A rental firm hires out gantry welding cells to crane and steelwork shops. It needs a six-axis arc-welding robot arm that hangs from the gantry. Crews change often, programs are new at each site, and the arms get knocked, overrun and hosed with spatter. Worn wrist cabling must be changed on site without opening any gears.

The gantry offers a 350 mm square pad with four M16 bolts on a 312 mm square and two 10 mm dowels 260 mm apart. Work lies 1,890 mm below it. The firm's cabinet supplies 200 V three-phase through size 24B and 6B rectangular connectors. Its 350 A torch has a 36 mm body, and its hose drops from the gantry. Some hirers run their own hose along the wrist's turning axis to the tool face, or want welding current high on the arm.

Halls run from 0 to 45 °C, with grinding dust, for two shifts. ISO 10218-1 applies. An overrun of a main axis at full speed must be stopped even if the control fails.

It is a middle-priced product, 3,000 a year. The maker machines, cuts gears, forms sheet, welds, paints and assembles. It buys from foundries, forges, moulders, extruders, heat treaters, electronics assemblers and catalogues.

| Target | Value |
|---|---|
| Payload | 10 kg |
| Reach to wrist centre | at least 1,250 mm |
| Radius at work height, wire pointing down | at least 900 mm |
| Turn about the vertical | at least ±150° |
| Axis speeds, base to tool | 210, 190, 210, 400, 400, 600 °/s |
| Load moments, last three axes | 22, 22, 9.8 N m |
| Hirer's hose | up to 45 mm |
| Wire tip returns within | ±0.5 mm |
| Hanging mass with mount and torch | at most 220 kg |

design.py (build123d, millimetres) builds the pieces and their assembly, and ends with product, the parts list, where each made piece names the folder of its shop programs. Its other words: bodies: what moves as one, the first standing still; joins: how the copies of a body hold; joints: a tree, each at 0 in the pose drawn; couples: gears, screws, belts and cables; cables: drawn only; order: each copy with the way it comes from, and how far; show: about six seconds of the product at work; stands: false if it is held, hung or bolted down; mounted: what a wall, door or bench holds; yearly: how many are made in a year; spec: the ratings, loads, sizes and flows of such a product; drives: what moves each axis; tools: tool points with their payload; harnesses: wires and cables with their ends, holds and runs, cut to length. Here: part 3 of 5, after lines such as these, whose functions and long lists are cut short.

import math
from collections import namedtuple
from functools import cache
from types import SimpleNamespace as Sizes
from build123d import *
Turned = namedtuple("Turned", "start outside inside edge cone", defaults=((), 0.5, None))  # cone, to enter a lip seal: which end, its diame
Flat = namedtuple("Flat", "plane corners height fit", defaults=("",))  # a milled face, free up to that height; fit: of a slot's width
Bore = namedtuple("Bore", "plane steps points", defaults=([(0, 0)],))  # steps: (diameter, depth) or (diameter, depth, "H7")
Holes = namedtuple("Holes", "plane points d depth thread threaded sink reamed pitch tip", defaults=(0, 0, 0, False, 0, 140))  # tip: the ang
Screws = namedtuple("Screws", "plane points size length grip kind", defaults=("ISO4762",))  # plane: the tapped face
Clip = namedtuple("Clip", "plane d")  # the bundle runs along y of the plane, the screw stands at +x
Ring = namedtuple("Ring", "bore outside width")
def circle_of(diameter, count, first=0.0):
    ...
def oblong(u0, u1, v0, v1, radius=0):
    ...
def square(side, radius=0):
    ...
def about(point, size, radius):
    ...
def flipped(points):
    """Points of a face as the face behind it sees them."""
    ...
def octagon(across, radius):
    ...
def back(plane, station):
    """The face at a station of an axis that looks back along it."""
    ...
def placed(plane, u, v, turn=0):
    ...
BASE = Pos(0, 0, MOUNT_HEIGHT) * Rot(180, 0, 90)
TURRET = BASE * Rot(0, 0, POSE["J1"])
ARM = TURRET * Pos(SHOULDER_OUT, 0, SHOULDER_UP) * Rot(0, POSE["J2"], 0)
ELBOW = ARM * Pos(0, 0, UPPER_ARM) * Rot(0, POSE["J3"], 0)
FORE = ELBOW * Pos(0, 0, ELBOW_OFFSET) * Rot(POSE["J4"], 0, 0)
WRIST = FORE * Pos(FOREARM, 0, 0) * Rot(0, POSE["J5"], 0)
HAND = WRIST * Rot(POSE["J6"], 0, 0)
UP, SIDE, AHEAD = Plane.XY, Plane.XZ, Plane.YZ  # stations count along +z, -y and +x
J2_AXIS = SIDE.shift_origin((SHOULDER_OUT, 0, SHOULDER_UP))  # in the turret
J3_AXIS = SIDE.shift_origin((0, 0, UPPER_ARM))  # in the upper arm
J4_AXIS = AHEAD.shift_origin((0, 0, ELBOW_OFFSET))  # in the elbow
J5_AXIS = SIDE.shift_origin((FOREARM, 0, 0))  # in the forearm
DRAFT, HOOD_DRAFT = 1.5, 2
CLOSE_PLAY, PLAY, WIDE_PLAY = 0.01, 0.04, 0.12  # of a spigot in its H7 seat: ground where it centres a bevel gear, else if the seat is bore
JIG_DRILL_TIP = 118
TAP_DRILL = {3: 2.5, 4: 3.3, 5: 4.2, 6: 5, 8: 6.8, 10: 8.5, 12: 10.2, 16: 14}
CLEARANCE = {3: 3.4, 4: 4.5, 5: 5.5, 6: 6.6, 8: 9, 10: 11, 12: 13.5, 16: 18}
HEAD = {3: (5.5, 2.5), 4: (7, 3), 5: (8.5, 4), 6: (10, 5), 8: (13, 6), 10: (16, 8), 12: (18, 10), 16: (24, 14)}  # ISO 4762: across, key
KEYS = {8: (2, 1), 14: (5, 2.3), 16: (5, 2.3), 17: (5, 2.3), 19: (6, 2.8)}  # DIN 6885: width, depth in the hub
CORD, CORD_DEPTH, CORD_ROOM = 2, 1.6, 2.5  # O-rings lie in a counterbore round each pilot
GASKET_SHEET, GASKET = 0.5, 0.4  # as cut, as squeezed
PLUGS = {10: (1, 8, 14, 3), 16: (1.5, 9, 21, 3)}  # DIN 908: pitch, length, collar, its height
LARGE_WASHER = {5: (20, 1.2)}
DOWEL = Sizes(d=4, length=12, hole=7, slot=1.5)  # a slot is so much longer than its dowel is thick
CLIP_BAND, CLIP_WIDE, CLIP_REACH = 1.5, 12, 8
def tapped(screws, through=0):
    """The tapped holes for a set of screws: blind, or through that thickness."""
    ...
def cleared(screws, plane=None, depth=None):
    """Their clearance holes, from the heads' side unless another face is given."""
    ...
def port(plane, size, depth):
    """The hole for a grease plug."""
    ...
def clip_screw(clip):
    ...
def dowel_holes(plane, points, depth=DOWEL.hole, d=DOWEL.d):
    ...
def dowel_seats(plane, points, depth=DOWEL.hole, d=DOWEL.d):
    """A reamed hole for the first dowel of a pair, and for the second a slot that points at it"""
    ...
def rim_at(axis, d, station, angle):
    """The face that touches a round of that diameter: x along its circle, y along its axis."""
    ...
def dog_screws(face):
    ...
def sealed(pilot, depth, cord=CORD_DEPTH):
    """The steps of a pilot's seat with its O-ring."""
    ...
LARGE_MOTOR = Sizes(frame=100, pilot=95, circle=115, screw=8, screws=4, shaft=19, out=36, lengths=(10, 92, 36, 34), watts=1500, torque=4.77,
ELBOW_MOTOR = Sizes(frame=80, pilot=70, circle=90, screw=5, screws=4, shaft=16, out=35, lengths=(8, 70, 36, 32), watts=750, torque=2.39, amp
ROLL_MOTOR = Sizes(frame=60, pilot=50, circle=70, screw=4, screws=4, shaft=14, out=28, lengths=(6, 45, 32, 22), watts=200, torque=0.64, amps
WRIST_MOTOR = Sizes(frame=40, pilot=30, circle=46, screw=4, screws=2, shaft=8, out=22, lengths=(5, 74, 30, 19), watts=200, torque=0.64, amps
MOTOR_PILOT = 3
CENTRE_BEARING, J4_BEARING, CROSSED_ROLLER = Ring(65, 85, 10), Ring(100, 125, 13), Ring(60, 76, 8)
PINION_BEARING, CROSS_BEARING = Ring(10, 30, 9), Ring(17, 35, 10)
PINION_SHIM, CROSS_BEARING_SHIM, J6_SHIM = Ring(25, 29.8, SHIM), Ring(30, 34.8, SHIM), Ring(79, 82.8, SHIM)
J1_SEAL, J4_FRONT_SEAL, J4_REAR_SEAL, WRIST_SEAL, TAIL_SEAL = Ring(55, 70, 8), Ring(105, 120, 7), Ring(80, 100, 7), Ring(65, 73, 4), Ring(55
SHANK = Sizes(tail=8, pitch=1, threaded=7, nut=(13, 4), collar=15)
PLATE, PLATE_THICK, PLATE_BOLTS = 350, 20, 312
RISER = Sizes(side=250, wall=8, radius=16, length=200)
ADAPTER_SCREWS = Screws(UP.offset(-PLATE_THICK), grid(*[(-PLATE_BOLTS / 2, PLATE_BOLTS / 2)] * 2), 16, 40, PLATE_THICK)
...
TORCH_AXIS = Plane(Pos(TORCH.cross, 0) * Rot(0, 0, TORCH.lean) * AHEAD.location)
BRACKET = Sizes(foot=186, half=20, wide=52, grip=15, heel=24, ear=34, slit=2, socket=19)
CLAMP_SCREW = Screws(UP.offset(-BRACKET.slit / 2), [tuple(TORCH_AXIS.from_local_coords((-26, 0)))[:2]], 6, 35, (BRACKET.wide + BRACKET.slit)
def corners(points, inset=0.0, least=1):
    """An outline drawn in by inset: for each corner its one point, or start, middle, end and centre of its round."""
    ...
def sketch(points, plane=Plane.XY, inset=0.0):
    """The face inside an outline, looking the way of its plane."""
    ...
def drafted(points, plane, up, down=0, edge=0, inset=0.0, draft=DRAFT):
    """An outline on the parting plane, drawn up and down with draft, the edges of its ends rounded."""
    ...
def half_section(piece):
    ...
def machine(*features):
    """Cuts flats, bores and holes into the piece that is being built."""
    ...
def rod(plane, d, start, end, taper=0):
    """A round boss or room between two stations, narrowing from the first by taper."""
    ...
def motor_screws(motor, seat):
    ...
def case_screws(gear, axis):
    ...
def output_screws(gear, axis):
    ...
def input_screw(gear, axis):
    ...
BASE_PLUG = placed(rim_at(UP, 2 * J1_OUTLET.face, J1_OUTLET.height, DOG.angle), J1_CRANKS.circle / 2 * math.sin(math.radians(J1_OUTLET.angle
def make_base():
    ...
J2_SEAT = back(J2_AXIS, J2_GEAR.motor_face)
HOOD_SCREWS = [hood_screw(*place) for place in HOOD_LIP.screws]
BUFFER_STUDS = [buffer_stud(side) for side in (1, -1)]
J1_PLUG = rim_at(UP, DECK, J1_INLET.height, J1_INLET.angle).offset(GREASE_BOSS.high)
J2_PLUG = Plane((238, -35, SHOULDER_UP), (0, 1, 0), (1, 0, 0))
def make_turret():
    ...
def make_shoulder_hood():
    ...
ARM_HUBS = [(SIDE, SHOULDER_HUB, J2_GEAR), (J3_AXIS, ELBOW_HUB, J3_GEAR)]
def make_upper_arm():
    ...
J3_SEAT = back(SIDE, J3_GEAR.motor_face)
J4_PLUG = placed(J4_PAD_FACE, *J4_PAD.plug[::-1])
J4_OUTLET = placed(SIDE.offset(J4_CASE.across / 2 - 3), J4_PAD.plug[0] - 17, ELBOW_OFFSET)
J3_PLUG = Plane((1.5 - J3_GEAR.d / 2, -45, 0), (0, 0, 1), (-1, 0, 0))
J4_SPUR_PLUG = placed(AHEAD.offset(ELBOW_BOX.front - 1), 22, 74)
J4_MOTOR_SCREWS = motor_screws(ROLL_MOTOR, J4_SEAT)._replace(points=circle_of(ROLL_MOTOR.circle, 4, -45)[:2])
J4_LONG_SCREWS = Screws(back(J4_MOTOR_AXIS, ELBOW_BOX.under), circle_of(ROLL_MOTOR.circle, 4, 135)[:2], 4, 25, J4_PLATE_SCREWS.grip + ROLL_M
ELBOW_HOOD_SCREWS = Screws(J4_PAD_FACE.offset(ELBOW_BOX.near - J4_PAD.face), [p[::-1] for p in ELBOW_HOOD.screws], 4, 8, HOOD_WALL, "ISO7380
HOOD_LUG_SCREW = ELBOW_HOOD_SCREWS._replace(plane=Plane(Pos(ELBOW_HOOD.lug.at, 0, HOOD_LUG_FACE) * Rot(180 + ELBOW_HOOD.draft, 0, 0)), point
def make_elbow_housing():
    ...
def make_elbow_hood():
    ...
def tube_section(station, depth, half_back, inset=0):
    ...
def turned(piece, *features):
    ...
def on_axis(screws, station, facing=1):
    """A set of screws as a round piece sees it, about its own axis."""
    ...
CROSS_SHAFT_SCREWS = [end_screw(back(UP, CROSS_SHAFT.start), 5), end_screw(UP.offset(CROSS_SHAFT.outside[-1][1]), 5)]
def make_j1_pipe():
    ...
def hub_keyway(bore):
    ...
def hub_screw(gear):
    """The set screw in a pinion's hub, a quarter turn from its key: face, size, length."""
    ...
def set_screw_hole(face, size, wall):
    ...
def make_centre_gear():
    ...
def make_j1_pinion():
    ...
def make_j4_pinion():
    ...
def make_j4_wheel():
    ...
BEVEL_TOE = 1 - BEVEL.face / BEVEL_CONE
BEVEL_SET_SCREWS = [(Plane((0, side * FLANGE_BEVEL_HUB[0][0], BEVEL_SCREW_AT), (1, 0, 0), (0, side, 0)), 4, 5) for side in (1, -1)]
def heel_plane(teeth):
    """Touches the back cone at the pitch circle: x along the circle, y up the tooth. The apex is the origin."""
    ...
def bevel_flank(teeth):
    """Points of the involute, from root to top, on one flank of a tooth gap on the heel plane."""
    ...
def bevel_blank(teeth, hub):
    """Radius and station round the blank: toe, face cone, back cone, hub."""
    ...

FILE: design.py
def bevel_gap(teeth, share):
    """The outline of a tooth gap at that share of the way from the apex to the heel."""
    right, left = ([heel_plane(teeth).from_local_coords((side * u, v)) * share for u, v in bevel_flank(teeth)] for side in (1, -1))
    return Wire([Edge.make_spline(right), Edge.make_line(right[-1], left[-1]), Edge.make_spline(left[::-1]), Edge.make_line(left[0], right[0])])


def bevel_gear(teeth, hub):
    gap = Solid.make_loft([bevel_gap(teeth, share) for share in (BEVEL_TOE - 0.05, 1.05)], ruled=True)
    with BuildPart() as gear:
        revolve(sketch(bevel_blank(teeth, hub), Plane.XZ), Axis.Z)
        add([Rot(0, 0, 360 * k / teeth) * gap for k in range(teeth)], mode=Mode.SUBTRACT)
    return gear.part


def make_cross_bevel():
    blank = bevel_gear(BEVEL.teeth[0], CROSS_BEVEL_HUB)
    with BuildPart() as gear:
        add(blank)
        hub_keyway(CROSS_SEATS[0])
    return gear.part


def make_flange_bevel():
    blank = bevel_gear(BEVEL.teeth[1], FLANGE_BEVEL_HUB)
    with BuildPart() as gear:
        add(blank)
        machine(*(set_screw_hole(*screw) for screw in BEVEL_SET_SCREWS))
    return gear.part


# Pieces cut from plate and sheet: outline, face, thickness, windows that the laser cuts, and what is machined after
Plate = namedtuple("Plate", "outline plane thick windows cuts", defaults=((), ()))
Round = namedtuple("Round", "d u v", defaults=(0, 0))


def rounds(d, points):
    return [Round(d, *p) for p in points]


def ring_plate(ring, *cuts):
    (outside, end), (bore, _) = ring.outside[0], ring.inside[0]
    return Plate(Round(outside), UP.offset(ring.start), end - ring.start, [Round(bore)], cuts)


def tooling_holes(plane):
    return [Holes(plane.offset(FACING), PLATE_TOOLING.points, d, depth + FACING, tip=JIG_DRILL_TIP)
            for d, depth in ((PLATE_TOOLING.d, PLATE_THICK + FACING), (PLATE_TOOLING.head, PLATE_TOOLING.sunk))]


def joint_face(plane):
    return [Flat(plane, square(PLATE + 10), FACING), *tooling_holes(plane)]


def mount_dowel_holes(plane, depth=MOUNT_DOWELS.hole):
    return dowel_holes(plane, MOUNT_DOWELS.points, depth, MOUNT_DOWELS.d)


def seat_ring(gear):
    screws, outside = output_screws(gear, UP), gear.recess - 6
    return Plate(Round(outside), UP.offset(gear.floor), SEAT_RING, [Round(2 * gear.output[0] - outside), *rounds(CLEARANCE[screws.size], screws.points)])


def cut_plate(plate):
    with BuildPart() as part:
        for shape, mode in ((plate.outline, Mode.ADD), *((window, Mode.SUBTRACT) for window in plate.windows)):
            if isinstance(shape, Round):
                add(rod(placed(plate.plane, shape.u, shape.v), shape.d, 0, plate.thick), mode=mode)
            else:
                extrude(sketch(shape, plate.plane), plate.thick, mode=mode)
        machine(*plate.cuts)
    return part.part


LID_FACE = J5_AXIS.offset(BEAM.outer + GASKET)
LID_PLUG = placed(LID_FACE.offset(LID.thick), *LID.plug)
PANEL_OUTSIDE = PANEL_FACE.offset(PANEL.thick)
STANDOFFS_AT = [(BOARD.at[0] + u, BOARD.at[1] + v) for u, v in BOARD.holes]
RISER_TOP = -3 * PLATE_THICK - RISER.length
RISER_HEAD = Plate(square(PLATE, 10), UP.offset(RISER_TOP), PLATE_THICK, [Round(180)],
                   [*joint_face(back(UP, RISER_TOP)), *dowel_seats(back(UP, RISER_TOP), flipped(MOUNT_DOWELS.points), MOUNT_DOWELS.hole, MOUNT_DOWELS.d), cleared(ADAPTER_SCREWS, back(UP, RISER_TOP))])
RISER_FOOT = Plate(square(PLATE - 6, 10), UP.offset(-2 * PLATE_THICK), PLATE_THICK, [Round(180)],
                   [*joint_face(ADAPTER_SCREWS.plane), *dowel_seats(ADAPTER_SCREWS.plane, MOUNT_DOWELS.points, MOUNT_DOWELS.hole, MOUNT_DOWELS.d), tapped(ADAPTER_SCREWS, PLATE_THICK)])
ADAPTER_PLATE = Plate(square(PLATE, 6), UP.offset(-PLATE_THICK), PLATE_THICK,
                      cuts=[*joint_face(back(UP, -PLATE_THICK)), *joint_face(UP), mount_dowel_holes(UP, PLATE_THICK + 1), cleared(ADAPTER_SCREWS), tapped(FOOT_SCREWS, PLATE_THICK)])
CONNECTOR_PLATE = Plate(about((0, 0), (PANEL.width, PANEL.height), 6), PANEL_FACE, PANEL.thick,
                        [*rounds(CLEARANCE[5], PANEL_SCREWS.points), *(about(s.at, (s.body[0] + 0.5, s.body[1] + 0.5), 3) for s in SOCKETS), Round(BATTERY_BOX.lead + 2, *BATTERY_BOX.at),
                         *rounds(CLEARANCE[4], CABLE_BRACKET_SCREWS.points), about(WELD_SOCKET.at, [WELD_SOCKET.shoulder[0] + 0.4] * 2, WELD_SOCKET.shoulder[1])],
                        [tapped(SOCKET_SCREWS, PANEL.thick), tapped(BATTERY_SCREWS, PANEL.thick),
                         Holes(PANEL_OUTSIDE, STANDOFFS_AT, BOARD.post, PANEL.thick), Holes(PANEL_OUTSIDE, [EARTH_STUD.at], EARTH_STUD.d, PANEL.thick)])
J4_MOTOR_PLATE = Plate(J4_PLATE, UP.offset(J4_MOTOR_FACE), J4_PLATE_SCREWS.grip, [Round(ROLL_MOTOR.pilot - 4, *tuple(J4_MOTOR_AXIS.origin)[:2])],
                       [Bore(J4_SEAT, sealed(ROLL_MOTOR.pilot, J4_PLATE_SCREWS.grip + 0.5)), tapped(J4_MOTOR_SCREWS, J4_PLATE_SCREWS.grip),
                        cleared(J4_LONG_SCREWS, J4_SEAT, J4_PLATE_SCREWS.grip), cleared(J4_PLATE_SCREWS),
                        dowel_holes(back(UP, J4_MOTOR_FACE), flipped(J4_PLATE_DOWELS), J4_PLATE_SCREWS.grip + 1)])
MOTOR_PLATE_THICK, MOTOR_PLATE_BACK = CASE.start - BEAM.end, back(AHEAD, BEAM.end)
WRIST_MOTOR_PLATE = Plate(BEAM_END, AHEAD.offset(BEAM.end), MOTOR_PLATE_THICK, rounds(WRIST_MOTOR.pilot - 4, MOTOR_POINTS),
                          [Bore(MOTOR_PLATE_BACK, sealed(WRIST_MOTOR.pilot, MOTOR_PLATE_THICK + 0.5), flipped(MOTOR_POINTS)),
                           *(tapped(motor_screws(WRIST_MOTOR, seat), MOTOR_PLATE_THICK) for seat in WRIST_SEATS),
                           *(cleared(screws, MOTOR_PLATE_BACK, MOTOR_PLATE_THICK) for screws in (CASE_SCREWS, CASE_BACK_SCREWS)),
                           Holes(MOTOR_PLATE_BACK, CASE_DOWELS.points, CASE_DOWELS.d, MOTOR_PLATE_THICK + 1, reamed=True)])
J4_RETAINER_RING = ring_plate(J4_RETAINER, cleared(on_axis(J4_RETAINER_SCREWS, J4_BEARINGS, -1)))
J4_KEEPER_RING = ring_plate(J4_KEEPER, cleared(on_axis(J4_KEEPER_SCREWS, J4_SHAFT_BEARINGS[0], -1)))
J5_RETAINER_RING = ring_plate(J5_RETAINER, cleared(on_axis(J5_RETAINER_SCREWS, J5_RETAINER.start)))
J2_SEAT_RING, J3_SEAT_RING = map(seat_ring, (J2_GEAR, J3_GEAR))
J1_STOP_DOG = Plate(DOG_OUTLINE, UP, DOG.thick, cuts=[cleared(dog_screws(UP)), *(dowel_holes(UP.offset(DOG.thick), [p], DOG.thick + 1, d) for p, d in zip(DOG_DOWELS.points, DOG_HOLES))])
WRIST_KEEPER = Plate([(*tuple(c[0])[:2], SPUR_CORNER - 0.4) for c in corners([p[:2] for p in SPUR_ROOM], 0.4)], AHEAD.offset(SHAFT_BEARINGS[0] - KEEPER_SCREWS.grip), KEEPER_SCREWS.grip,
                     rounds(PINION_SHIM.bore - 2, SHAFT_POINTS), [cleared(KEEPER_SCREWS)])
PIPE_HOLDER = Plate(HOLDER.outline, AHEAD.offset(HOLDER.at), HOLDER.thick, [Round(J4_PIPE.outside[0][0] + 0.2)],
                    [*map(tapped, HOLDER_SCREWS), cleared(PIPE_SCREW), tapped(PIPE_SCREW, 9)])
WRIST_LID = Plate(LID.outline, LID_FACE, LID.thick, cuts=[cleared(LID_SCREWS), port(LID_PLUG, 16, LID.thick)])
LID_GASKET = Plate(LID.outline, LID_SCREWS.plane, GASKET_SHEET, [Round(CASE.room), *rounds(CLEARANCE[3], LID_SCREWS.points)])
COVER_GASKET = Plate(COVER_OUTLINE, UP, GASKET_SHEET, [COVER_WINDOW, *rounds(CLEARANCE[4], NOSE_SCREW.points + COVER_SCREWS.points)])
HATCH_GASKET = Plate(HATCH.outline, HATCH_SCREWS.plane, GASKET_SHEET, [HATCH.window, *rounds(CLEARANCE[4], HATCH_SCREWS.points)])
FOREARM_HATCH = Plate(HATCH.outline, HATCH_SCREWS.plane.offset(GASKET), HATCH.thick, rounds(CLEARANCE[4], HATCH_SCREWS.points))
MOUTH_FOAM = Plate(MOUTH.outline, AHEAD.offset(HOLDER.at + HOLDER.thick), MOUTH.thick, [Round(MOUTH.bore)])
PLUG_PLATE = Plate(PLUG_PLATE_OUTLINE, SIDE.offset(-PLUG_PLATE_SCREWS.grip), PLUG_PLATE_SCREWS.grip,
                   [*rounds(CLEARANCE[5], flipped(PLUG_PLATE_SCREWS.points)), *(Round(coupler.hole, *coupler.at) for coupler in WRIST_COUPLERS.values())])


def make_riser_head():
    return cut_plate(RISER_HEAD)


def make_riser_foot():
    return cut_plate(RISER_FOOT)


def make_adapter_plate():
    return cut_plate(ADAPTER_PLATE)


def make_connector_plate():
    return cut_plate(CONNECTOR_PLATE)


def make_j4_motor_plate():
    return cut_plate(J4_MOTOR_PLATE)


def make_wrist_motor_plate():
    return cut_plate(WRIST_MOTOR_PLATE)


def make_j4_retainer_ring():
    return cut_plate(J4_RETAINER_RING)


def make_j4_keeper_ring():
    return cut_plate(J4_KEEPER_RING)


def make_j5_retainer_ring():
    return cut_plate(J5_RETAINER_RING)


def make_j2_seat_ring():
    return cut_plate(J2_SEAT_RING)


def make_j3_seat_ring():
    return cut_plate(J3_SEAT_RING)


@cache
def make_j1_stop_dog():
    return cut_plate(J1_STOP_DOG)


def make_wrist_keeper():
    return cut_plate(WRIST_KEEPER)


def make_pipe_holder():
    return cut_plate(PIPE_HOLDER)


def make_wrist_lid():
    return cut_plate(WRIST_LID)


def make_lid_gasket():
    return cut_plate(LID_GASKET)


def make_cover_gasket():
    return cut_plate(COVER_GASKET)


def make_hatch_gasket():
    return cut_plate(HATCH_GASKET)


def make_plug_plate():
    return cut_plate(PLUG_PLATE)


def make_mouth_foam():
    return cut_plate(MOUTH_FOAM)


def make_forearm_hatch():
    return cut_plate(FOREARM_HATCH)


def make_riser_tube():
    with BuildPart() as tube:
        with BuildSketch(UP.offset(-2 * PLATE_THICK)):
            RectangleRounded(RISER.side, RISER.side, RISER.radius)
            offset(amount=-RISER.wall, mode=Mode.SUBTRACT)
        extrude(amount=-RISER.length)
    return tube.part


def make_backup_board():
    return cut_plate(Plate(about((0, 0), BOARD.size, 0), UP, BOARD.thick, rounds(3.2, BOARD.holes)))


def make_cable_bracket():
    t, y, x = CABLE_BRACKET.thick, BASE_CLIP.plane.origin.Y, -PANEL.out
    with BuildPart() as bracket:
        section = [(CABLE_BRACKET.reach, y), (CABLE_BRACKET.reach, y + t), (x + t, y + t, t), (x + t, y + CABLE_BRACKET.foot), (x, y + CABLE_BRACKET.foot), (x, y, 2 * t)]
        extrude(sketch(section, UP.offset(PANEL.middle)), CABLE_BRACKET.wide / 2, both=True)
        machine(*CABLE_BRACKET_CUTS)
    return bracket.part


CABLE_BRACKET_CUTS = [tapped(CABLE_BRACKET_SCREWS, CABLE_BRACKET.thick), *(tapped(clip_screw(clip), CABLE_BRACKET.thick) for clip in (BASE_CLIP, WELD_CLIP))]


BACK_PLATE_RIM = [tuple(corner[0])[:2] for corner in corners(HOOD_SIDE, BACK_PLATE.inset)]
BACK_PLATE_RIM.append(BACK_PLATE_RIM[0])
BACK_PLATE_FLAT = Plate([*BACK_PLATE.foot, *BACK_PLATE_RIM[6:]], HOOD_RIM.offset(-BACK_PLATE.thick), BACK_PLATE.thick, [CABLE_HOLE, *rounds(CLEARANCE[5], flipped(BACK_PLATE_SCREWS.points))])
BACK_PLATE_CUTS = [tapped(screws, BACK_PLATE.thick) for screws in (RIB_SCREWS, *HOOD_SCREWS[2:], *map(clip_screw, TURRET_CLIPS[:2]))]


def make_back_plate():
    t, lean = BACK_PLATE.thick, math.tan(math.radians(HOOD_DRAFT))
    face = lambda inset, up, *radius: (inset + up * lean - BACK_PLATE.inset, up, *radius)
    section = [(2, 0), face(HOOD_WALL, 0, 2 * t), face(HOOD_WALL, HOOD_LIP.high), face(HOOD_WALL + t, HOOD_LIP.high), face(HOOD_WALL + t, t, t), (2, t)]
    flat = cut_plate(BACK_PLATE_FLAT)
    with BuildPart() as plate:
        add(flat)
        for side in BACK_PLATE.flanges:
            a, b = (HOOD_RIM.from_local_coords(p) for p in BACK_PLATE_RIM[side:side + 2])
            extrude(sketch(section, Plane(b, HOOD_RIM.z_dir.cross(b - a), a - b)), (a - b).length)
        machine(*BACK_PLATE_CUTS)
    return plate.part


def make_cable_guard():
    t, half, edge = GUARD.thick, GUARD.width / 2, GUARD.width / 2 + GUARD.flange
    side = [(half, GUARD.high, 2 * t), (half, t, t), (edge, t), (edge, 0), (half - t, 0, 2 * t), (half - t, GUARD.high - t, t)]
    with BuildPart() as guard:
        extrude(sketch([*side, *[(-u, *rest) for u, *rest in reversed(side)]], Plane.XZ.offset(-GUARD.pads[1])), GUARD.pads[1] - GUARD.pads[0])
        machine(cleared(GUARD_SCREWS._replace(plane=UP)))
    return guard.part

BRACKET_OUTLINE = [(BRACKET.foot, BRACKET.half), (BRACKET.foot, -BRACKET.half), (BRACKET.foot + 24, -BRACKET.half),
                   *(tuple(TORCH_AXIS.from_local_coords((u, 0, z)))[:2] for u, z in ((BRACKET.heel, -BRACKET.grip), (-BRACKET.ear, -BRACKET.grip), (-BRACKET.ear, BRACKET.grip), (BRACKET.heel, BRACKET.grip)))]
BRACKET_SET_SCREWS = [(Plane((BRACKET.foot + 10, 0, side * BRACKET.wide / 2), (1, 0, 0), (0, 0, side)), 8, BRACKET.wide / 2 - SENSOR_FLAT) for side in (1, -1)]
TORCH_BRACKET_CUTS = [
    Bore(back(AHEAD, BRACKET.foot), [(24, BRACKET.socket, "H7")]),
    Bore(TORCH_AXIS.offset(BRACKET.grip), [(TORCH.body, 2 * BRACKET.grip + 0.5, "H7")]),
    dowel_holes(back(AHEAD, BRACKET.foot), flipped(BRACKET_DOWEL)),
    cleared(CLAMP_SCREW),
    Holes(back(UP, -BRACKET.wide / 2), flipped(CLAMP_SCREW.points), TAP_DRILL[6], BRACKET.wide / 2, 6, BRACKET.wide / 2),
    *(set_screw_hole(*screw) for screw in BRACKET_SET_SCREWS),
]


def make_torch_bracket():
    with BuildPart() as bracket:
        extrude(sketch(BRACKET_OUTLINE), BRACKET.wide / 2, both=True)
        machine(*TORCH_BRACKET_CUTS)
        extrude(sketch(oblong(-BRACKET.ear - 1, 0, -BRACKET.slit / 2, BRACKET.slit / 2), TORCH_AXIS), BRACKET.grip + 1, both=True, mode=Mode.SUBTRACT)
        extrude(sketch(oblong(0, TORCH_KEY.to, -TORCH_KEY.wide / 2, TORCH_KEY.wide / 2), TORCH_AXIS), BRACKET.grip + 1, both=True, mode=Mode.SUBTRACT)
    return bracket.part


# Bought pieces
def hex_socket(plane, key, depth):
    extrude(sketch(circle_of(key / math.cos(math.pi / 6), 6), plane), -depth, mode=Mode.SUBTRACT)


@cache
def make_screw(kind, size, length):
    r, (across, key) = size / 2, HEAD[size]
    head = {"ISO4762": [(r, 0), (across / 2, 0), (across / 2, 0.9 * size), (across / 2 - 0.1 * size, size)],
            "ISO7380": [(r, 0), (0.95 * size, 0), (0.95 * size, 0.12 * size), (0.75 * size, 0.38 * size), (0.45 * size, 0.55 * size)],
            "ISO10642": [(r, -0.62 * size), (1.12 * size, 0)],
            "ISO4026": [(r, 0)]}[kind]
    top = head[-1][1]
    with BuildPart() as screw:
        revolve(sketch([(0, -length), (0.76 * r, -length), (r, 0.24 * r - length), *head, (0, top)], Plane.XZ), Axis.Z)
        hex_socket(UP.offset(top), {"ISO4762": key, "ISO4026": r}.get(kind, 0.62 * size), 0.4 * size)
    return screw.part


@cache
def make_plug(size):
    _, length, collar, high = PLUGS[size]
    with BuildPart() as plug:
        revolve(half_section(Turned(-length, [(size, 0), (collar, high)])), Axis.Z)
        hex_socket(UP.offset(high), size / 2, 5)
    return plug.part


@cache
def make_washer(size):
    outside, thick = LARGE_WASHER[size]
    return turned(Turned(0, [(outside, thick)], [(size + 0.3, thick)], 0))


@cache
def make_shim(shim):
    return turned(Turned(0, [(shim.outside, shim.width)], [(shim.bore, shim.width)], 0))


@cache
def make_dowel(d, length):
    return turned(Turned(0, [(d, length)], edge=0.4))


@cache
def make_key():
    with BuildPart() as key:
        with BuildSketch():
            Rectangle(CROSS_KEY, KEYS[CROSS_BEARING.bore][0])
        extrude(amount=KEYS[CROSS_BEARING.bore][0])
    return key.part


@cache
def make_o_ring(bore):
    with BuildPart() as ring:
        Torus((bore + CORD) / 2, CORD / 2)
    return ring.part


@cache
def make_inner_ring(bearing):
    return turned(Turned(0, [(bearing.bore + 0.32 * (bearing.outside - bearing.bore), bearing.width)], [(bearing.bore, bearing.width)], 0))


@cache
def make_outer_ring(bearing):
    return turned(Turned(0, [(bearing.outside, bearing.width)], [(bearing.bore + 0.32 * (bearing.outside - bearing.bore) + 0.06, bearing.width)], 0.3))


@cache
def make_lip_seal(seal):
    """Its closed face lies on z = 0, with the dust lip; the main lip looks toward the grease."""
    r, high = seal.bore / 2, (seal.outside - seal.bore) / 2
    section = [(1, 0), (1, 1), (0.74, 1), (0.74, 0.3), (0.36, 0.3), (0.36, 0.9), (0.18, 0.9), (0, 0.74), (0, 0.66), (0.18, 0.28), (0, 0.08), (0, 0)]
    with BuildPart() as ring:
        revolve(sketch([(r + a * high, b * seal.width) for a, b in section], Plane.XZ), Axis.Z)
    return ring.part


def shaft_key(d, start, end):
    width, depth = KEYS[d]
    extrude(sketch(oblong(d / 2 - 1, d / 2 + depth - 0.2, -width / 2 + 0.01, width / 2 - 0.01), UP.offset(start)), end - start)


def motor_stations(motor):
    """Where flange, stator, brake and encoder end, behind the mounting face."""
    return [-sum(motor.lengths[:k]) for k in (1, 2, 3, 4)]


def motor_across(motor):
    return min(motor.frame, motor.circle - HEAD[motor.screw][0] - 1) - 1


def motor_sockets(motor):
    """The mouths of the power and the encoder socket."""
    _, stator, brake, end = motor_stations(motor)
    if motor is WRIST_MOTOR:
        return [Plane((0, y, end - 2), (1, 0, 0), (0, 0, -1)) for y in (-7, 7)]
    out = motor_across(motor) / 2 + (1 if motor is ROLL_MOTOR else 10)
    return [Plane((out, y, z), (0, 1, 0), (1, 0, 0)) for y, z in ((-6.5, (stator + brake) / 2), (6.5, brake - 10))]


def motor_socket(motor, which):
    mouth = motor_sockets(motor)[which]
    if motor in (LARGE_MOTOR, ELBOW_MOTOR):
        add(rod(mouth, (23 if motor is LARGE_MOTOR else 17, 12)[which], -16, 0))
    else:
        extrude(sketch(about((0, 0), (12, 9), 1), mouth), -6)


def make_motor_stator(motor):
    flange, stator, *_ = motor_stations(motor)
    with BuildPart() as case:
        extrude(sketch(square(motor.frame, motor.frame / 9)), flange)
        extrude(sketch(octagon(motor_across(motor), 3)), stator)
        revolve(half_section(Turned(-1, [(motor.pilot - PLAY, MOTOR_PILOT)])), Axis.Z)
        add([rod(UP, motor.shaft + 1 + PLAY, stator, MOTOR_PILOT), rod(UP, motor.frame / 2 + 1, stator + 6, flange - 4)], mode=Mode.SUBTRACT)
        machine(cleared(motor_screws(motor, back(UP, 0))))
    return case.part


def make_motor_brake(motor):
    _, stator, brake, _ = motor_stations(motor)
    with BuildPart() as case:
        extrude(sketch(octagon(motor_across(motor), 3), UP.offset(stator)), brake - stator)
        add([rod(UP, motor.shaft + 3, stator, brake), rod(UP, 0.7 * motor.frame + 2, stator, stator - 7)], mode=Mode.SUBTRACT)
        if motor is not WRIST_MOTOR:
            motor_socket(motor, 0)
    return case.part


def make_motor_encoder(motor):
    *_, brake, end = motor_stations(motor)
    with BuildPart() as cap:
        extrude(sketch(octagon(motor_across(motor) - 2, 5), UP.offset(brake)), end - brake)
        chamfer(cap.edges().group_by(Axis.Z)[0], motor.frame / 25)
        add(rod(UP, 0.55 * motor.frame + 2, brake, brake - 10), mode=Mode.SUBTRACT)
        for which in (0, 1) if motor is WRIST_MOTOR else (1,):
            motor_socket(motor, which)
    return cap.part


def make_motor_rotor(motor, *features):
    """Shaft with its key, magnets, brake disc and code disc."""
    flange, stator, brake, _ = motor_stations(motor)
    journal = motor.shaft + 1
    steps = [(0.55 * motor.frame, brake - 4), (journal, stator - 6), (0.7 * motor.frame, stator - 1), (journal, stator + 7), (motor.frame / 2, flange - 5),
             (journal, 4 if motor is WRIST_MOTOR else 5), (motor.shaft - 0.01, motor.out)]
    with BuildPart() as rotor:
        revolve(half_section(Turned(brake - 6, steps, edge=0.3)), Axis.Z)
        shaft_key(motor.shaft, 8, motor.out - 2)
        machine(*features)
    return rotor.part


def reducer_threads(gear):
    return tapped(output_screws(gear, UP))


def shaft_thread(gear):
    return tapped(input_screw(gear, UP.offset(-gear.motor_face)))


def make_reducer_case(gear):
    start = gear.face - SPIGOT
    steps = Turned(start, [(gear.spigot - PLAY, gear.face), (gear.d, gear.flange), (gear.spigot, gear.neck)], [(gear.carrier + 0.1, gear.neck)])
    return turned(steps, cleared(case_screws(gear, UP)))


def make_reducer_carrier(gear):
    """With its three crankshafts and the two cycloid discs, which aren't drawn."""
    start, cranks = gear.face - SPIGOT + 1, circle_of(gear.carrier / 2 - 4, 3, 60)
    steps = Turned(start, [(gear.carrier - PLAY, gear.out)], [(gear.input[0] + 0.2, gear.out)])
    return turned(steps, reducer_threads(gear), Bore(UP.offset(gear.out), [(gear.carrier / 9, 4)], cranks), Bore(back(UP, start), [(gear.carrier / 9, 4)], cranks))


def make_reducer_input(gear):
    d, end, screw, _ = gear.input
    start, shaft_end, bore = gear.motor_face + 5.5, gear.motor_face + gear.motor.out, gear.motor.shaft
    with BuildPart() as pinion:
        revolve(half_section(Turned(start, [(d, end)], [(bore, shaft_end), (CLEARANCE[screw], end)], 0.3)), Axis.Z)
        width, depth = KEYS[bore]
        extrude(sketch(oblong(0, bore / 2 + depth, -width / 2, width / 2), UP.offset(start)), shaft_end - start, mode=Mode.SUBTRACT)
    return pinion.part


def make_j1_reducer_case():
    line = Flat(AHEAD.offset(J1_CASE.outside[0][0] / 2 - ZERO_LINE.deep), oblong(-ZERO_LINE.wide / 2, ZERO_LINE.wide / 2, J1_CASE.start, DECK_UNDER), 1)
    return turned(J1_CASE, line, Bore(back(UP, J1_CASE.start), [(11, DECK_UNDER - J1_CASE.start - J1_CASE_SCREWS.grip)], J1_CASE_SCREWS.points), cleared(J1_CASE_SCREWS))


def make_j1_reducer_carrier():
    passages = Holes(back(UP, CARRIER_FOOT), circle_of(J1_CRANKS.circle, 3, 20), J1_CRANKS.passage, J1_CARRIER.outside[0][1] - CARRIER_FOOT)
    return turned(J1_CARRIER, tapped(J1_CARRIER_SCREWS), passages)


def make_hypoid_pinion(pinion):
    """Drawn to its pitch surface."""
    with BuildPart() as shaft:
        revolve(half_section(pinion), Axis.Z)
        shaft_key(SHANK.tail, pinion.start + SHANK.threaded + 1, pinion.outside[0][1] - 2)
    return shaft.part


def make_j4_hypoid_ring():
    return turned(J4_HYPOID_RING, *(cleared(screws, UP.offset(J4_RING_SEAT), J4_RING_SCREWS.grip) for screws in (J4_RING_SCREWS, ROOT_SCREWS)))


def make_j5_hypoid_ring():
    screws = on_axis(J5_RING_SCREWS, J5_HYPOID_RING.start)
    return turned(J5_HYPOID_RING, cleared(screws), Bore(screws.plane.offset(screws.grip + 5), [(8, 5)], screws.points))


def make_j6_hypoid_ring():
    with BuildPart() as ring:
        revolve(half_section(J6_HYPOID_RING), Axis.Z)
        hub_keyway(CROSS_BEARING.bore)
    return ring.part


@cache
def make_clip(d):
    r = d / 2 + CLIP_BAND
    with BuildPart() as clip:
        with BuildSketch(Plane.XZ):
            Rectangle(d / 2 + CLIP_REACH + 6, 2 * CLIP_BAND, align=Align.MIN)
            with Locations((0, r + 0.05)):
                Circle(r)
                Circle(d / 2, mode=Mode.SUBTRACT)
        extrude(amount=CLIP_WIDE / 2, both=True)
        machine(cleared(clip_screw(Clip(UP, d))))
    return clip.part


def make_socket(size):
    with BuildPart() as socket:
        extrude(sketch(about((0, 0), size.flange, 4)), SOCKET_SCREWS.grip)
        extrude(sketch(about((0, 0), size.body, 3), UP.offset(-PANEL.thick - SOCKET.inside)), PANEL.thick + SOCKET.inside + SOCKET.outside)
        for inset, mode in ((2.5, Mode.SUBTRACT), (4, Mode.ADD)):
            extrude(sketch(about((0, 0), size.body, 5), UP.offset(SOCKET.outside), inset), -12, mode=mode)
        add(rod(AHEAD.shift_origin((0, 0, 16)), 7, -size.body[0] / 2 - 5, -size.body[0] / 2 + 1))
        add(rod(AHEAD.shift_origin((0, 0, 16)), 7, size.body[0] / 2 - 1, size.body[0] / 2 + 5))
        machine(cleared(SOCKET_SCREWS._replace(plane=UP, points=size.screws)))
    return socket.part


def make_battery_box():
    screws = BATTERY_SCREWS._replace(plane=UP)
    with BuildPart() as box:
        add(drafted(about(BATTERY_BOX.at, BATTERY_BOX.size, 8), UP, BATTERY_BOX.size[2], edge=3))
        add(rod(placed(UP, *BATTERY_BOX.at), BATTERY_BOX.lead, 1, -PANEL.thick - 1))
        machine(cleared(screws), Bore(UP.offset(BATTERY_BOX.size[2]), [(9, BATTERY_BOX.size[2] - screws.grip)], screws.points))
    return box.part


def make_weld_socket():
    socket = WELD_SOCKET
    return turned(Turned(-PANEL.thick - socket.inside, [(socket.neck, socket.wall), (socket.head, socket.outside - 1)]), Bore(UP.offset(socket.outside), [(13, 16)]))


def make_weld_insulator():
    """Shrouds the socket, and keeps its neck off the plate."""
    socket = WELD_SOCKET
    with BuildPart() as shroud:
        revolve(half_section(Turned(0, [(socket.collar, socket.outside)])), Axis.Z)
        extrude(sketch(square(*socket.shoulder)), 0.2 - PANEL.thick)
        machine(Bore(UP.offset(socket.outside), [(socket.head, socket.outside - socket.wall), (socket.neck, socket.outside + PANEL.thick)]))
    return shroud.part


@cache
def make_sleeve(size, length):
    return turned(Turned(0, [(size + 2 * SLEEVE_WALL + SLEEVE_PRESS, length - SLEEVE_WALL), (HEAD[size][0] + 1, length)], [(size + 0.3, length)], 0.1))


@cache
def make_nut(d, across, high):
    with BuildPart() as nut:
        extrude(sketch(circle_of(across / math.cos(math.pi / 6), 6)), high)
        revolve(half_section(Turned(0, [(1.2 * across, high)], edge=0.1 * across)), Axis.Z, mode=Mode.INTERSECT)
        add(rod(UP, d, 0, high), mode=Mode.SUBTRACT)
    return nut.part


@cache
def make_earth_washer():
    teeth = [p for tooth in zip(circle_of(10, 10), circle_of(10, 10, 16), circle_of(7.4, 10, 26)) for p in tooth]
    return cut_plate(Plate(teeth, UP, EARTH_STUD.washer, [Round(EARTH_STUD.d + 0.3)]))


def make_warning_plate():
    """Its etched words aren't drawn."""
    return cut_plate(Plate(about((0, 0), WARNING.size, 3), UP, WARNING.thick, rounds(CLEARANCE[3], WARNING_SCREWS.points)))


@cache
def make_standoff():
    return turned(Turned(0, [(BOARD.post, BOARD.standoff)], [(3, BOARD.standoff)], 0))


@cache
def make_buffer():
    return turned(Turned(-BUFFER_STUDS[0].length, [(BUFFER_STUDS[0].size, 0), (BUFFER.d, BUFFER.high)], edge=1))


def make_buffer_ring():
    return turned(Turned(0, [(J3_BUFFER.outside, J3_BUFFER.width)], [(J3_BUFFER.bore, J3_BUFFER.width)], 1))


def make_edge_trim(window):
    """All round the back plate's window, or along the top of its notch."""
    trim, plate, edge = EDGE_TRIM, BACK_PLATE_FLAT, BACK_PLATE.foot[1][1]
    face, steel = plate.plane.offset(-trim.wall), cut_plate(plate)
    strip = oblong(-trim.strip / 2, trim.strip / 2, edge - trim.wall, edge + trim.leg)
    with BuildPart() as profile:
        extrude(sketch(CABLE_HOLE, face, -trim.leg) - sketch(CABLE_HOLE, face, trim.wall) if window else sketch(strip, face), plate.thick + 2 * trim.wall)
        add(steel, mode=Mode.SUBTRACT)
    return profile.part


def make_outlet_bush():
    """Slit along one side, so that it goes round the harness and its barb gives way."""
    start, end, r, bore = OUTLET_GUIDE.start, LINER_SEAT.collar, OUTLET_HOLE.d / 2, WRIST_TRUNK / 2
    section = [(bore, start - 3), (r + 1, start - 3), (r + 1, start), (r, start), (r, end), (r + 0.4, end), (r - 0.3, end + 1.5), (bore, end + 1.5)]
    with BuildPart() as bush:
        revolve(sketch(section, Plane.XZ), Axis.Z)
        extrude(sketch(oblong(0, 2 * r, -1.3, 1.3), placed(UP, 0, 0, OUTLET_HOLE.angle)), end + 2, mode=Mode.SUBTRACT)
    return bush.part


PIPE_TIE_EYE = placed(rim_at(UP, J4_PIPE.outside[0][0] + 2 * PIPE_TIE.band + WRIST_TRUNK + 1, PIPE_TIE.at, PIPE_TIE.angle), 0, 0, PIPE_TIE.slope)  # the harness runs along its x


def make_pipe_tie():
    loops = [(UP.offset(PIPE_TIE.at), J4_PIPE.outside[0][0]), (Plane(PIPE_TIE_EYE.origin, z_dir=PIPE_TIE_EYE.x_dir), WRIST_TRUNK)]
    with BuildPart() as tie:
        for band, mode in ((PIPE_TIE.band, Mode.ADD), (0, Mode.SUBTRACT)):
            for axis, d in loops:
                add(rod(axis, d + 2 * band, -PIPE_TIE.wide / 2, PIPE_TIE.wide / 2), mode=mode)
    return tie.part


def make_glide_tape():
    with BuildPart() as tape:
        wall, face = (tube_section(GLIDE_TAPE.start, TUBE.crown - 6, TUBE.facet, TUBE.wall + inset) for inset in (0, GLIDE_TAPE.thick))
        extrude(wall - face, GLIDE_TAPE.wide)
        split(bisect_by=SIDE.offset(GLIDE_TAPE.edge), keep=Keep.BOTTOM)
    return tape.part


def make_collision_sensor():
    with BuildPart() as sensor:
        revolve(half_section(SENSOR), Axis.Z)
        add([rod(SENSOR_GLAND, 7, -4, 0), rod(SENSOR_GLAND, 11, -9, -4)])
        flats = [Flat(Plane((0, side * SENSOR_FLAT, BRACKET.foot + 10), (1, 0, 0), (0, side, 0)), about((0, 0), (20, 10), 0), 2) for side in (1, -1)]
        machine(*flats, tapped(on_axis(SENSOR_SCREWS, SENSOR.start, -1)), Bore(back(UP, SENSOR.start), [(SENSOR_PILOT, 4, "H7")]),
                dowel_holes(back(UP, SENSOR.start), SENSOR_DOWEL), dowel_holes(UP.offset(BRACKET.foot), BRACKET_DOWEL))
    return sensor.part


def make_torch_body():
    d, tail = TORCH.body, TORCH.tail
    with BuildPart() as body:
        revolve(half_section(Turned(tail, [(d - 2, tail + 30), (d + 8, tail + 62), (d + 2, -BRACKET.grip), (d - 0.02, TORCH.nose - 4), (d - 8, TORCH.nose + 8)], edge=1)), Axis.Z)
        add(rod(TORCH_SOCKET, 8, -7, 0))
        extrude(sketch(oblong(0, TORCH_KEY.to - 0.2, 0.01 - TORCH_KEY.wide / 2, TORCH_KEY.wide / 2 - 0.01), UP.offset(-BRACKET.grip)), TORCH_KEY.length)
    return body.part


TORCH_MOUTH = Plane(Pos(TORCH.radius, 0, TORCH.straight) * Rot(0, TORCH.bend, 0) * Pos(-TORCH.radius, 0, 0))


def make_torch_neck():
    with BuildPart() as neck:
        with BuildSketch(UP.offset(TORCH.straight)) as section:
            Circle(TORCH.neck / 2)
            Circle(2.5, mode=Mode.SUBTRACT)
        extrude(amount=TORCH.nose + 8 - TORCH.straight)
        revolve(section.sketch, Axis((TORCH.radius, 0, TORCH.straight), (0, 1, 0)), TORCH.bend)
    return neck.part


def make_torch_nozzle():
    r = TORCH.nozzle / 2
    with BuildPart() as nozzle:
        revolve(sketch([(5, 0), (r, 0), (r, TORCH.tip - 20), (r - 2.5, TORCH.tip), (r - 4, TORCH.tip), (r - 2, TORCH.tip - 20), (r - 2, 14), (5, 14)], Plane.XZ), Axis.Z)
    return nozzle.part


def make_contact_tip():
    return turned(Turned(0, [(10, TORCH.tip - 30), (7, TORCH.tip - 2), (1.2, TORCH.tip + TORCH.stick_out)], edge=0))


# Where the pieces sit
def spot(frame, plane, station=0, turn=0):
    return frame * plane.location * Pos(0, 0, station) * Rot(0, 0, turn)


def half_pitch(gear):
    return 180 / gear.teeth


OVER = Rot(180, 0, 0)
MOTORS = dict(J1=LARGE_MOTOR, J2=LARGE_MOTOR, J3=ELBOW_MOTOR, J4=ROLL_MOTOR, J5=WRIST_MOTOR, J6=WRIST_MOTOR)
SEATS = dict(J1=(TURRET, J1_SEAT), J2=(TURRET, J2_SEAT), J3=(ELBOW, J3_SEAT), J4=(ELBOW, J4_SEAT), J5=(FORE, WRIST_SEATS[0]), J6=(FORE, WRIST_SEATS[1]))
MOTOR_AT = {j: spot(*SEATS[j]) * OVER * Rot(0, 0, turn) for j, turn in dict(J1=0, J2=180, J3=90, J4=180, J5=0, J6=0).items()}
ROTOR_AT = {j: spot(*SEATS[j]) * OVER * Rot(0, 0, turn) for j, turn in dict(J1=180 - J1_MOTOR_ANGLE + J1_MOTOR_TURN, J2=0, J3=0, J4=0, J5=180, J6=180).items()}
CENTRE_AT = spot(TURRET, UP, 0, J1_MOTOR_ANGLE + half_pitch(CENTRE_GEAR))
J2_AT, J3_AT, J4_AT, J5_AT, J6_AT = spot(TURRET, J2_AXIS), spot(ELBOW, SIDE), spot(ELBOW, J4_AXIS), spot(FORE, J5_AXIS), spot(WRIST, AHEAD)
J2_OUT, J3_OUT, J4_OUT, J5_OUT, J6_OUT = spot(ARM, SIDE), spot(ARM, J3_AXIS), spot(FORE, AHEAD), spot(WRIST, SIDE), spot(HAND, AHEAD)
SHAFT_AT = dict(J4=spot(ELBOW, J4_SHAFT_AXIS, 0, 180 + half_pitch(J4_WHEEL)), **{j: spot(FORE, axis, 0, half_pitch(wheel)) for j, axis, wheel in zip(("J5", "J6"), SHAFT_AXES, (J5_WHEEL, J6_WHEEL))})
PINIONS = dict(J4=J4_HYPOID_PINION, J5=J5_HYPOID_PINION, J6=J6_HYPOID_PINION)
PINION_BEARINGS = dict(J4=J4_SHAFT_BEARINGS, J5=SHAFT_BEARINGS, J6=SHAFT_BEARINGS)
PANEL_AT, TORCH_AT = spot(BASE, PANEL_OUTSIDE), spot(HAND, TORCH_AXIS)
EARTH_AT = PANEL_AT * Pos(*EARTH_STUD.at, -PANEL.thick) * OVER
WELD_BACK = PANEL_AT * Pos(*WELD_SOCKET.at, -PANEL.thick) * OVER
ARM_EARTH_AT = spot(ARM, GUARD_FACE) * Pos(*ARM_EARTH_SCREW.points[0])
DOGS_AT = (spot(TURRET, TURRET_DOG), spot(BASE, BASE_DOG))
J4_BEARINGS_AT = (J4_BEARINGS, J4_BEARINGS + J4_BEARING.width)
GREASE_PLUGS = [("base", spot(BASE, BASE_PLUG)), *(("turret", spot(TURRET, plane)) for plane in (J1_PLUG, J2_PLUG)),
                *(("upper arm", spot(ARM, axis, gear.floor)) for axis, _, gear in ARM_HUBS),
                *(("elbow", spot(ELBOW, plane)) for plane in (J3_PLUG, J4_OUTLET, J4_SPUR_PLUG)), *(("forearm", spot(FORE, plane)) for plane in WRIST_PLUGS),
                ("wrist", spot(WRIST, BEVEL_PLUG))]  # spur and bevel rooms are filled from their hypoid room, through the open bearings, with their own plug out
FILLER_PLUGS = (spot(ELBOW, J4_PLUG), spot(FORE, LID_PLUG))
TRUNK_CLIPS = [(BASE, BASE_CLIP), (TURRET, TURRET_CLIPS[0])]
ARM_TRUNK_CLIPS = [*((TURRET, clip) for clip in TURRET_CLIPS[1:]), *((ARM, clip) for clip in ARM_CLIPS), (ELBOW, ELBOW_CLIP)]


def set_screw(face, size, wall):
    length = 12 if size == 8 else int(wall)
    return Screws(face.offset(length - wall), [(0, 0)], size, length, 0, "ISO4026")


# Cap screws are class 12.9, the others 10.9; where a head bears on aluminium, or the thread is in mild steel, it takes half that torque.
# Heads on plastics take 0.3 N m over the running torque. The J6 housing's have a torque of their own.
# All are set with threadlocker, which also seals them; those of the hoods have a nylon patch
SCREWS = {  # body, frame, sets
    "Adapter screw": ("base", BASE, ADAPTER_SCREWS),
    "Foot screw": ("base", BASE, FOOT_SCREWS),
    "Panel screw": ("base", BASE, PANEL_SCREWS),
    "Socket screw": ("base", BASE, SOCKET_SCREWS, BATTERY_SCREWS, CABLE_BRACKET_SCREWS),
    "Board screw": ("base", BASE, BOARD_SCREWS),
    "Base clip screw": ("base", BASE, clip_screw(BASE_CLIP), clip_screw(WELD_CLIP)),
    "J1 carrier screw": ("base", BASE, J1_CARRIER_SCREWS),
    "Base dog screw": ("base", BASE, dog_screws(BASE_DOG)),
    "J1 dog screw": ("turret", TURRET, dog_screws(TURRET_DOG)),
    "Warning plate screw": ("base", BASE, WARNING_SCREWS),
    "J1 case screw": ("turret", TURRET, J1_CASE_SCREWS),
    "Centre gear screw": ("centre gear", CENTRE_AT, CENTRE_GEAR_SCREWS),
    "J1 motor screw": ("turret", TURRET, motor_screws(LARGE_MOTOR, J1_SEAT)),
    "J1 set screw": ("J1 rotor", ROTOR_AT["J1"], set_screw(*hub_screw(J1_PINION))),
    "J2 case screw": ("turret", TURRET, case_screws(J2_GEAR, J2_AXIS)),
    "J2 motor screw": ("turret", TURRET, motor_screws(LARGE_MOTOR, J2_SEAT)),
    "J2 input screw": ("J2 rotor", TURRET, input_screw(J2_GEAR, J2_AXIS)),
    "Back plate screw": ("turret", TURRET, BACK_PLATE_SCREWS),
    "Rib screw": ("turret", TURRET, RIB_SCREWS),
    "Shoulder hood screw": ("turret", TURRET, *HOOD_SCREWS),
    "Turret clip screw": ("turret", TURRET, *map(clip_screw, TURRET_CLIPS)),
    "J2 output screw": ("upper arm", ARM, output_screws(J2_GEAR, SIDE)),
    "J3 output screw": ("upper arm", ARM, output_screws(J3_GEAR, J3_AXIS)),
    "Guard screw": ("upper arm", ARM, GUARD_SCREWS),
    "Arm clip screw": ("upper arm", ARM, *map(clip_screw, ARM_CLIPS)),
    "Arm earth screw": ("upper arm", ARM, ARM_EARTH_SCREW),
    "J3 case screw": ("elbow", ELBOW, case_screws(J3_GEAR, SIDE)),
    "J3 motor screw": ("elbow", ELBOW, motor_screws(ELBOW_MOTOR, J3_SEAT)),
    "J3 input screw": ("J3 rotor", ELBOW, input_screw(J3_GEAR, SIDE)),

    "Elbow hood screw": ("elbow", ELBOW, ELBOW_HOOD_SCREWS, HOOD_LUG_SCREW),
    "Elbow clip screw": ("elbow", ELBOW, clip_screw(ELBOW_CLIP)),
    "Plug plate screw": ("elbow", ELBOW, PLUG_PLATE_SCREWS),
    "J4 plate screw": ("elbow", ELBOW, J4_PLATE_SCREWS),
    "J4 motor screw": ("elbow", ELBOW, J4_MOTOR_SCREWS),
    "J4 long screw": ("elbow", ELBOW, J4_LONG_SCREWS),
    "J4 keeper screw": ("elbow", ELBOW, J4_KEEPER_SCREWS),
    "J4 retainer screw": ("elbow", ELBOW, J4_RETAINER_SCREWS),
    "J4 cover screw": ("elbow", ELBOW, J4_COVER_SCREWS),
    "Guide screw": ("elbow", ELBOW, GUIDE_SCREWS),
    "J4 set screw": ("J4 rotor", ROTOR_AT["J4"], set_screw(*hub_screw(J4_PINION))),
    "J4 ring screw": ("forearm", J4_OUT, on_axis(J4_RING_SCREWS, J4_RING_SEAT, -1)),
    "Root screw": ("forearm", FORE, ROOT_SCREWS),
    "Holder screw": ("forearm", FORE, *HOLDER_SCREWS),
    "Pipe screw": ("forearm", FORE, PIPE_SCREW),
    "Cover screw": ("forearm", FORE, NOSE_SCREW, COVER_SCREWS),
    "Hatch screw": ("forearm", FORE, HATCH_SCREWS),
    "Wrist case screw": ("forearm", FORE, CASE_SCREWS, CASE_BACK_SCREWS),
    "Wrist motor screw": ("forearm", FORE, *(motor_screws(WRIST_MOTOR, seat) for seat in WRIST_SEATS)),
    "Wrist keeper screw": ("forearm", FORE, KEEPER_SCREWS),
    **{f"{j} set screw": (f"{j} rotor", ROTOR_AT[j], set_screw(*hub_screw(pinion))) for j, pinion in zip(("J5", "J6"), (J5_PINION, J6_PINION))},
    "J5 retainer screw": ("forearm", FORE, J5_RETAINER_SCREWS),
    "Lid screw": ("forearm", FORE, LID_SCREWS),
    "J5 ring screw": ("wrist", WRIST, J5_RING_SCREWS),
    "Hub screw": ("wrist", WRIST, HUB_SCREWS),
    "J6 housing screw": ("wrist", WRIST, J6_SCREWS),
    "Cross shaft screw": ("cross shaft", J5_OUT, *CROSS_SHAFT_SCREWS),
    "Bevel set screw": ("flange", J6_AT, *(set_screw(*screw) for screw in BEVEL_SET_SCREWS)),
    "Flange screw": ("flange", HAND, INSULATOR_SCREWS),
    "Sensor screw": ("flange", HAND, SENSOR_SCREWS),
    "Bracket set screw": ("flange", HAND, *(set_screw(*screw) for screw in BRACKET_SET_SCREWS)),
    "Torch clamp screw": ("flange", HAND, CLAMP_SCREW),
}


def screwed(name):
    _, frame, *sets = SCREWS[name]
    return [spot(frame, s.plane) * Pos(*p, s.grip) * make_screw(s.kind, s.size, s.length) for s in sets for p in s.points]


def washer_under(frame, screw):
    return spot(frame, screw.plane, screw.grip - LARGE_WASHER[screw.size][1]) * make_washer(screw.size)


def dowels(frame, station, points):
    return [frame * Pos(*p, station - DOWEL.length / 2) * make_dowel(DOWEL.d, DOWEL.length) for p in points]


def sleeves(screws):
    return [spot(HAND, screws.plane) * Pos(*p) * make_sleeve(screws.size, screws.grip) for p in screws.points]


def o_ring(frame, face, bore, depth=CORD_DEPTH):
    return spot(frame, face, -depth / 2) * make_o_ring(bore)


if __name__ == "__main__":
    assembly = Compound(children=[
        BASE * make_base(),  # Base-1
        BASE * make_riser_head(),  # Riser head-1
        BASE * make_riser_tube(),  # Riser tube-1
        BASE * make_riser_foot(),  # Riser foot-1
        BASE * make_adapter_plate(),  # Adapter plate-1
        *[BASE * Pos(*p, -(PLATE_THICK + MOUNT_DOWELS.length) / 2) * make_dowel(MOUNT_DOWELS.d, MOUNT_DOWELS.length) for p in MOUNT_DOWELS.points],  # Mount dowel
        BASE * make_connector_plate(),  # Connector plate-1
        PANEL_AT * Pos(*POWER_SOCKET.at) * make_socket(POWER_SOCKET),  # Power socket-1
        PANEL_AT * Pos(*SIGNAL_SOCKET.at) * make_socket(SIGNAL_SOCKET),  # Signal socket-1
        PANEL_AT * Pos(*WELD_SOCKET.at) * make_weld_socket(),  # Welding socket-1
        PANEL_AT * Pos(*WELD_SOCKET.at) * make_weld_insulator(),  # Welding socket insulator-1
        WELD_BACK * make_shim(Ring(WELD_SOCKET.neck + 0.2, WELD_SOCKET.collar, WELD_SOCKET.wall)),  # Welding socket washer-1
        WELD_BACK * Pos(0, 0, WELD_SOCKET.wall) * make_nut(WELD_SOCKET.neck, *WELD_SOCKET.nut),  # Welding socket nut-1
        PANEL_AT * make_battery_box(),  # Battery box-1
        PANEL_AT * Pos(*EARTH_STUD.at) * OVER * make_dowel(EARTH_STUD.d, EARTH_STUD.length),  # Earth stud-1
        *[place * make_earth_washer() for place in (EARTH_AT, ARM_EARTH_AT)],  # Earth washer
        EARTH_AT * Pos(0, 0, EARTH_STUD.washer + EARTH_STUD.terminal) * make_nut(EARTH_STUD.d, 8, 4.7),  # Earth nut-1
        *[PANEL_AT * Pos(*p) * OVER * make_standoff() for p in STANDOFFS_AT],  # Standoff
        spot(BASE, BOARD_FACE) * make_backup_board(),  # Backup board-1
        BASE * make_cable_bracket(),  # Cable bracket-1
        *[spot(frame, clip.plane) * make_clip(clip.d) for frame, clip in TRUNK_CLIPS],  # Trunk clip
        *[spot(frame, clip.plane) * make_clip(clip.d) for frame, clip in ARM_TRUNK_CLIPS],  # Arm clip
        BASE * make_j1_pipe(),  # J1 pipe-1
        o_ring(BASE, UP.offset(J1_PIPE_SEAT.floor), J1_SEAL.bore, J1_PIPE_SEAT.cord),  # J1 pipe O-ring-1
        o_ring(BASE, UP.offset(CARRIER_FOOT), J1_PIPE_SEAT.d),  # J1 carrier O-ring-1
        o_ring(BASE, J1_GALLERY.plane, GALLERY_RINGS[0]),  # Gallery inner O-ring-1
        o_ring(BASE, J1_GALLERY.plane, GALLERY_RINGS[1]),  # Gallery outer O-ring-1
        BASE * make_j1_reducer_carrier(),  # J1 reducer carrier-1
        TURRET * make_j1_reducer_case(),  # J1 reducer case-1
        CENTRE_AT * turned(J1_INPUT, tapped(CENTRE_GEAR_SCREWS, 8)),  # J1 reducer input-1
        CENTRE_AT * make_centre_gear(),  # Centre gear-1
        CENTRE_AT * Pos(0, 0, CENTRE_GEAR.end + 1) * make_inner_ring(CENTRE_BEARING),  # Centre bearing inner ring-1
        TURRET * Pos(0, 0, CENTRE_GEAR.end + 1) * make_outer_ring(CENTRE_BEARING),  # Centre bearing outer ring-1
        TURRET * Pos(0, 0, DECK_UNDER + 44) * OVER * make_lip_seal(J1_SEAL),  # J1 seal-1
        o_ring(TURRET, back(UP, DECK_UNDER), 190),  # J1 case O-ring-1
        TURRET * make_turret(),  # Turret-1
        *[place * make_j1_stop_dog() for place in DOGS_AT],  # J1 stop dog
        *[place * Pos(*p, DOG.thick - DOG_DOWELS.length) * make_dowel(DOG_DOWELS.d, DOG_DOWELS.length) for place in DOGS_AT for p in DOG_DOWELS.points],  # Dog dowel
        spot(BASE, WARNING_FACE) * make_warning_plate(),  # Warning plate-1
        TURRET * make_back_plate(),  # Back plate-1
        TURRET * make_edge_trim(True),  # Window trim-1
        TURRET * make_edge_trim(False),  # Notch trim-1
        TURRET * make_shoulder_hood(),  # Shoulder hood-1
        *[spot(TURRET, stud.plane) * make_buffer() for stud in BUFFER_STUDS],  # J2 buffer
        *[place * make_plug(10) for _, place in GREASE_PLUGS],  # Grease plug
        *[place * make_plug(16) for place in FILLER_PLUGS],  # Filler plug
        MOTOR_AT["J1"] * make_motor_stator(MOTORS["J1"]),  # J1 motor stator-1
        MOTOR_AT["J1"] * make_motor_brake(MOTORS["J1"]),  # J1 motor brake-1
        MOTOR_AT["J1"] * make_motor_encoder(MOTORS["J1"]),  # J1 motor encoder-1
        ROTOR_AT["J1"] * make_motor_rotor(MOTORS["J1"]),  # J1 motor rotor-1
        o_ring(*SEATS["J1"], MOTORS["J1"].pilot),  # J1 motor O-ring-1
        MOTOR_AT["J2"] * make_motor_stator(MOTORS["J2"]),  # J2 motor stator-1
        MOTOR_AT["J2"] * make_motor_brake(MOTORS["J2"]),  # J2 motor brake-1
        MOTOR_AT["J2"] * make_motor_encoder(MOTORS["J2"]),  # J2 motor encoder-1
        ROTOR_AT["J2"] * make_motor_rotor(MOTORS["J2"], shaft_thread(J2_GEAR)),  # J2 motor rotor-1
        o_ring(*SEATS["J2"], MOTORS["J2"].pilot),  # J2 motor O-ring-1
        MOTOR_AT["J3"] * make_motor_stator(MOTORS["J3"]),  # J3 motor stator-1
        MOTOR_AT["J3"] * make_motor_brake(MOTORS["J3"]),  # J3 motor brake-1
        MOTOR_AT["J3"] * make_motor_encoder(MOTORS["J3"]),  # J3 motor encoder-1
        ROTOR_AT["J3"] * make_motor_rotor(MOTORS["J3"], shaft_thread(J3_GEAR)),  # J3 motor rotor-1
        o_ring(*SEATS["J3"], MOTORS["J3"].pilot),  # J3 motor O-ring-1
        MOTOR_AT["J4"] * make_motor_stator(MOTORS["J4"]),  # J4 motor stator-1
        MOTOR_AT["J4"] * make_motor_brake(MOTORS["J4"]),  # J4 motor brake-1
        MOTOR_AT["J4"] * make_motor_encoder(MOTORS["J4"]),  # J4 motor encoder-1
        ROTOR_AT["J4"] * make_motor_rotor(MOTORS["J4"]),  # J4 motor rotor-1
        o_ring(*SEATS["J4"], MOTORS["J4"].pilot),  # J4 motor O-ring-1
        MOTOR_AT["J5"] * make_motor_stator(MOTORS["J5"]),  # J5 motor stator-1
        MOTOR_AT["J5"] * make_motor_brake(MOTORS["J5"]),  # J5 motor brake-1
        MOTOR_AT["J5"] * make_motor_encoder(MOTORS["J5"]),  # J5 motor encoder-1
        ROTOR_AT["J5"] * make_motor_rotor(MOTORS["J5"]),  # J5 motor rotor-1
        o_ring(*SEATS["J5"], MOTORS["J5"].pilot),  # J5 motor O-ring-1
        MOTOR_AT["J6"] * make_motor_stator(MOTORS["J6"]),  # J6 motor stator-1
        MOTOR_AT["J6"] * make_motor_brake(MOTORS["J6"]),  # J6 motor brake-1
        MOTOR_AT["J6"] * make_motor_encoder(MOTORS["J6"]),  # J6 motor encoder-1
        ROTOR_AT["J6"] * make_motor_rotor(MOTORS["J6"]),  # J6 motor rotor-1
        o_ring(*SEATS["J6"], MOTORS["J6"].pilot),  # J6 motor O-ring-1
        ROTOR_AT["J1"] * make_j1_pinion(),  # J1 pinion-1
        J2_AT * make_reducer_case(J2_GEAR),  # J2 reducer case-1
        J2_OUT * make_reducer_carrier(J2_GEAR),  # J2 reducer carrier-1
        J2_AT * make_reducer_input(J2_GEAR),  # J2 reducer input-1
        o_ring(J2_AT, UP.offset(J2_GEAR.face), J2_GEAR.spigot),  # J2 case O-ring-1
        o_ring(J2_OUT, back(UP, J2_GEAR.out), J2_GEAR.o_ring),  # J2 carrier O-ring-1
        o_ring(J3_OUT, back(UP, J3_GEAR.out), J3_GEAR.o_ring),  # J3 carrier O-ring-1
        ARM * make_upper_arm(),  # Upper arm-1
        J2_OUT * make_j2_seat_ring(),  # J2 seat ring-1
        J3_OUT * make_j3_seat_ring(),  # J3 seat ring-1
        spot(ARM, GUARD_FACE) * make_cable_guard(),  # Cable guard-1
        ELBOW * make_plug_plate(),  # Plug plate-1
        spot(BASE, WELD_CLIP.plane) * make_clip(WELD_LEAD),  # Weld clip-1
        J3_AT * make_reducer_case(J3_GEAR),  # J3 reducer case-1
        J3_OUT * make_reducer_carrier(J3_GEAR),  # J3 reducer carrier-1
        J3_AT * make_reducer_input(J3_GEAR),  # J3 reducer input-1
        o_ring(J3_AT, UP.offset(J3_GEAR.face), J3_GEAR.spigot),  # J3 case O-ring-1
        ELBOW * make_elbow_housing(),  # Elbow housing-1
        J3_AT * Pos(*J3_PIN_AT, J3_PIN.end - J3_PIN.length) * make_dowel(J3_BUFFER.bore + J3_PIN.press, J3_PIN.length),  # J3 stop pin-1
        J3_AT * Pos(*J3_PIN_AT, J3_PIN.end - J3_BUFFER.width) * make_buffer_ring(),  # J3 buffer-1
        ELBOW * make_elbow_hood(),  # Elbow hood-1
        ELBOW * make_j4_motor_plate(),  # J4 motor plate-1
        *dowels(ELBOW, ELBOW_BOX.under, J4_PLATE_DOWELS),  # J4 plate dowel
        ROTOR_AT["J4"] * make_j4_pinion(),  # J4 pinion-1
        SHAFT_AT["J4"] * make_j4_wheel(),  # J4 wheel-1
        SHAFT_AT["J4"] * make_hypoid_pinion(J4_HYPOID_PINION),  # J4 hypoid pinion-1
        *[spot(SHAFT_AT[j], UP, pinion.start + 1) * make_nut(SHANK.tail, *SHANK.nut) for j, pinion in PINIONS.items()],  # Pinion nut
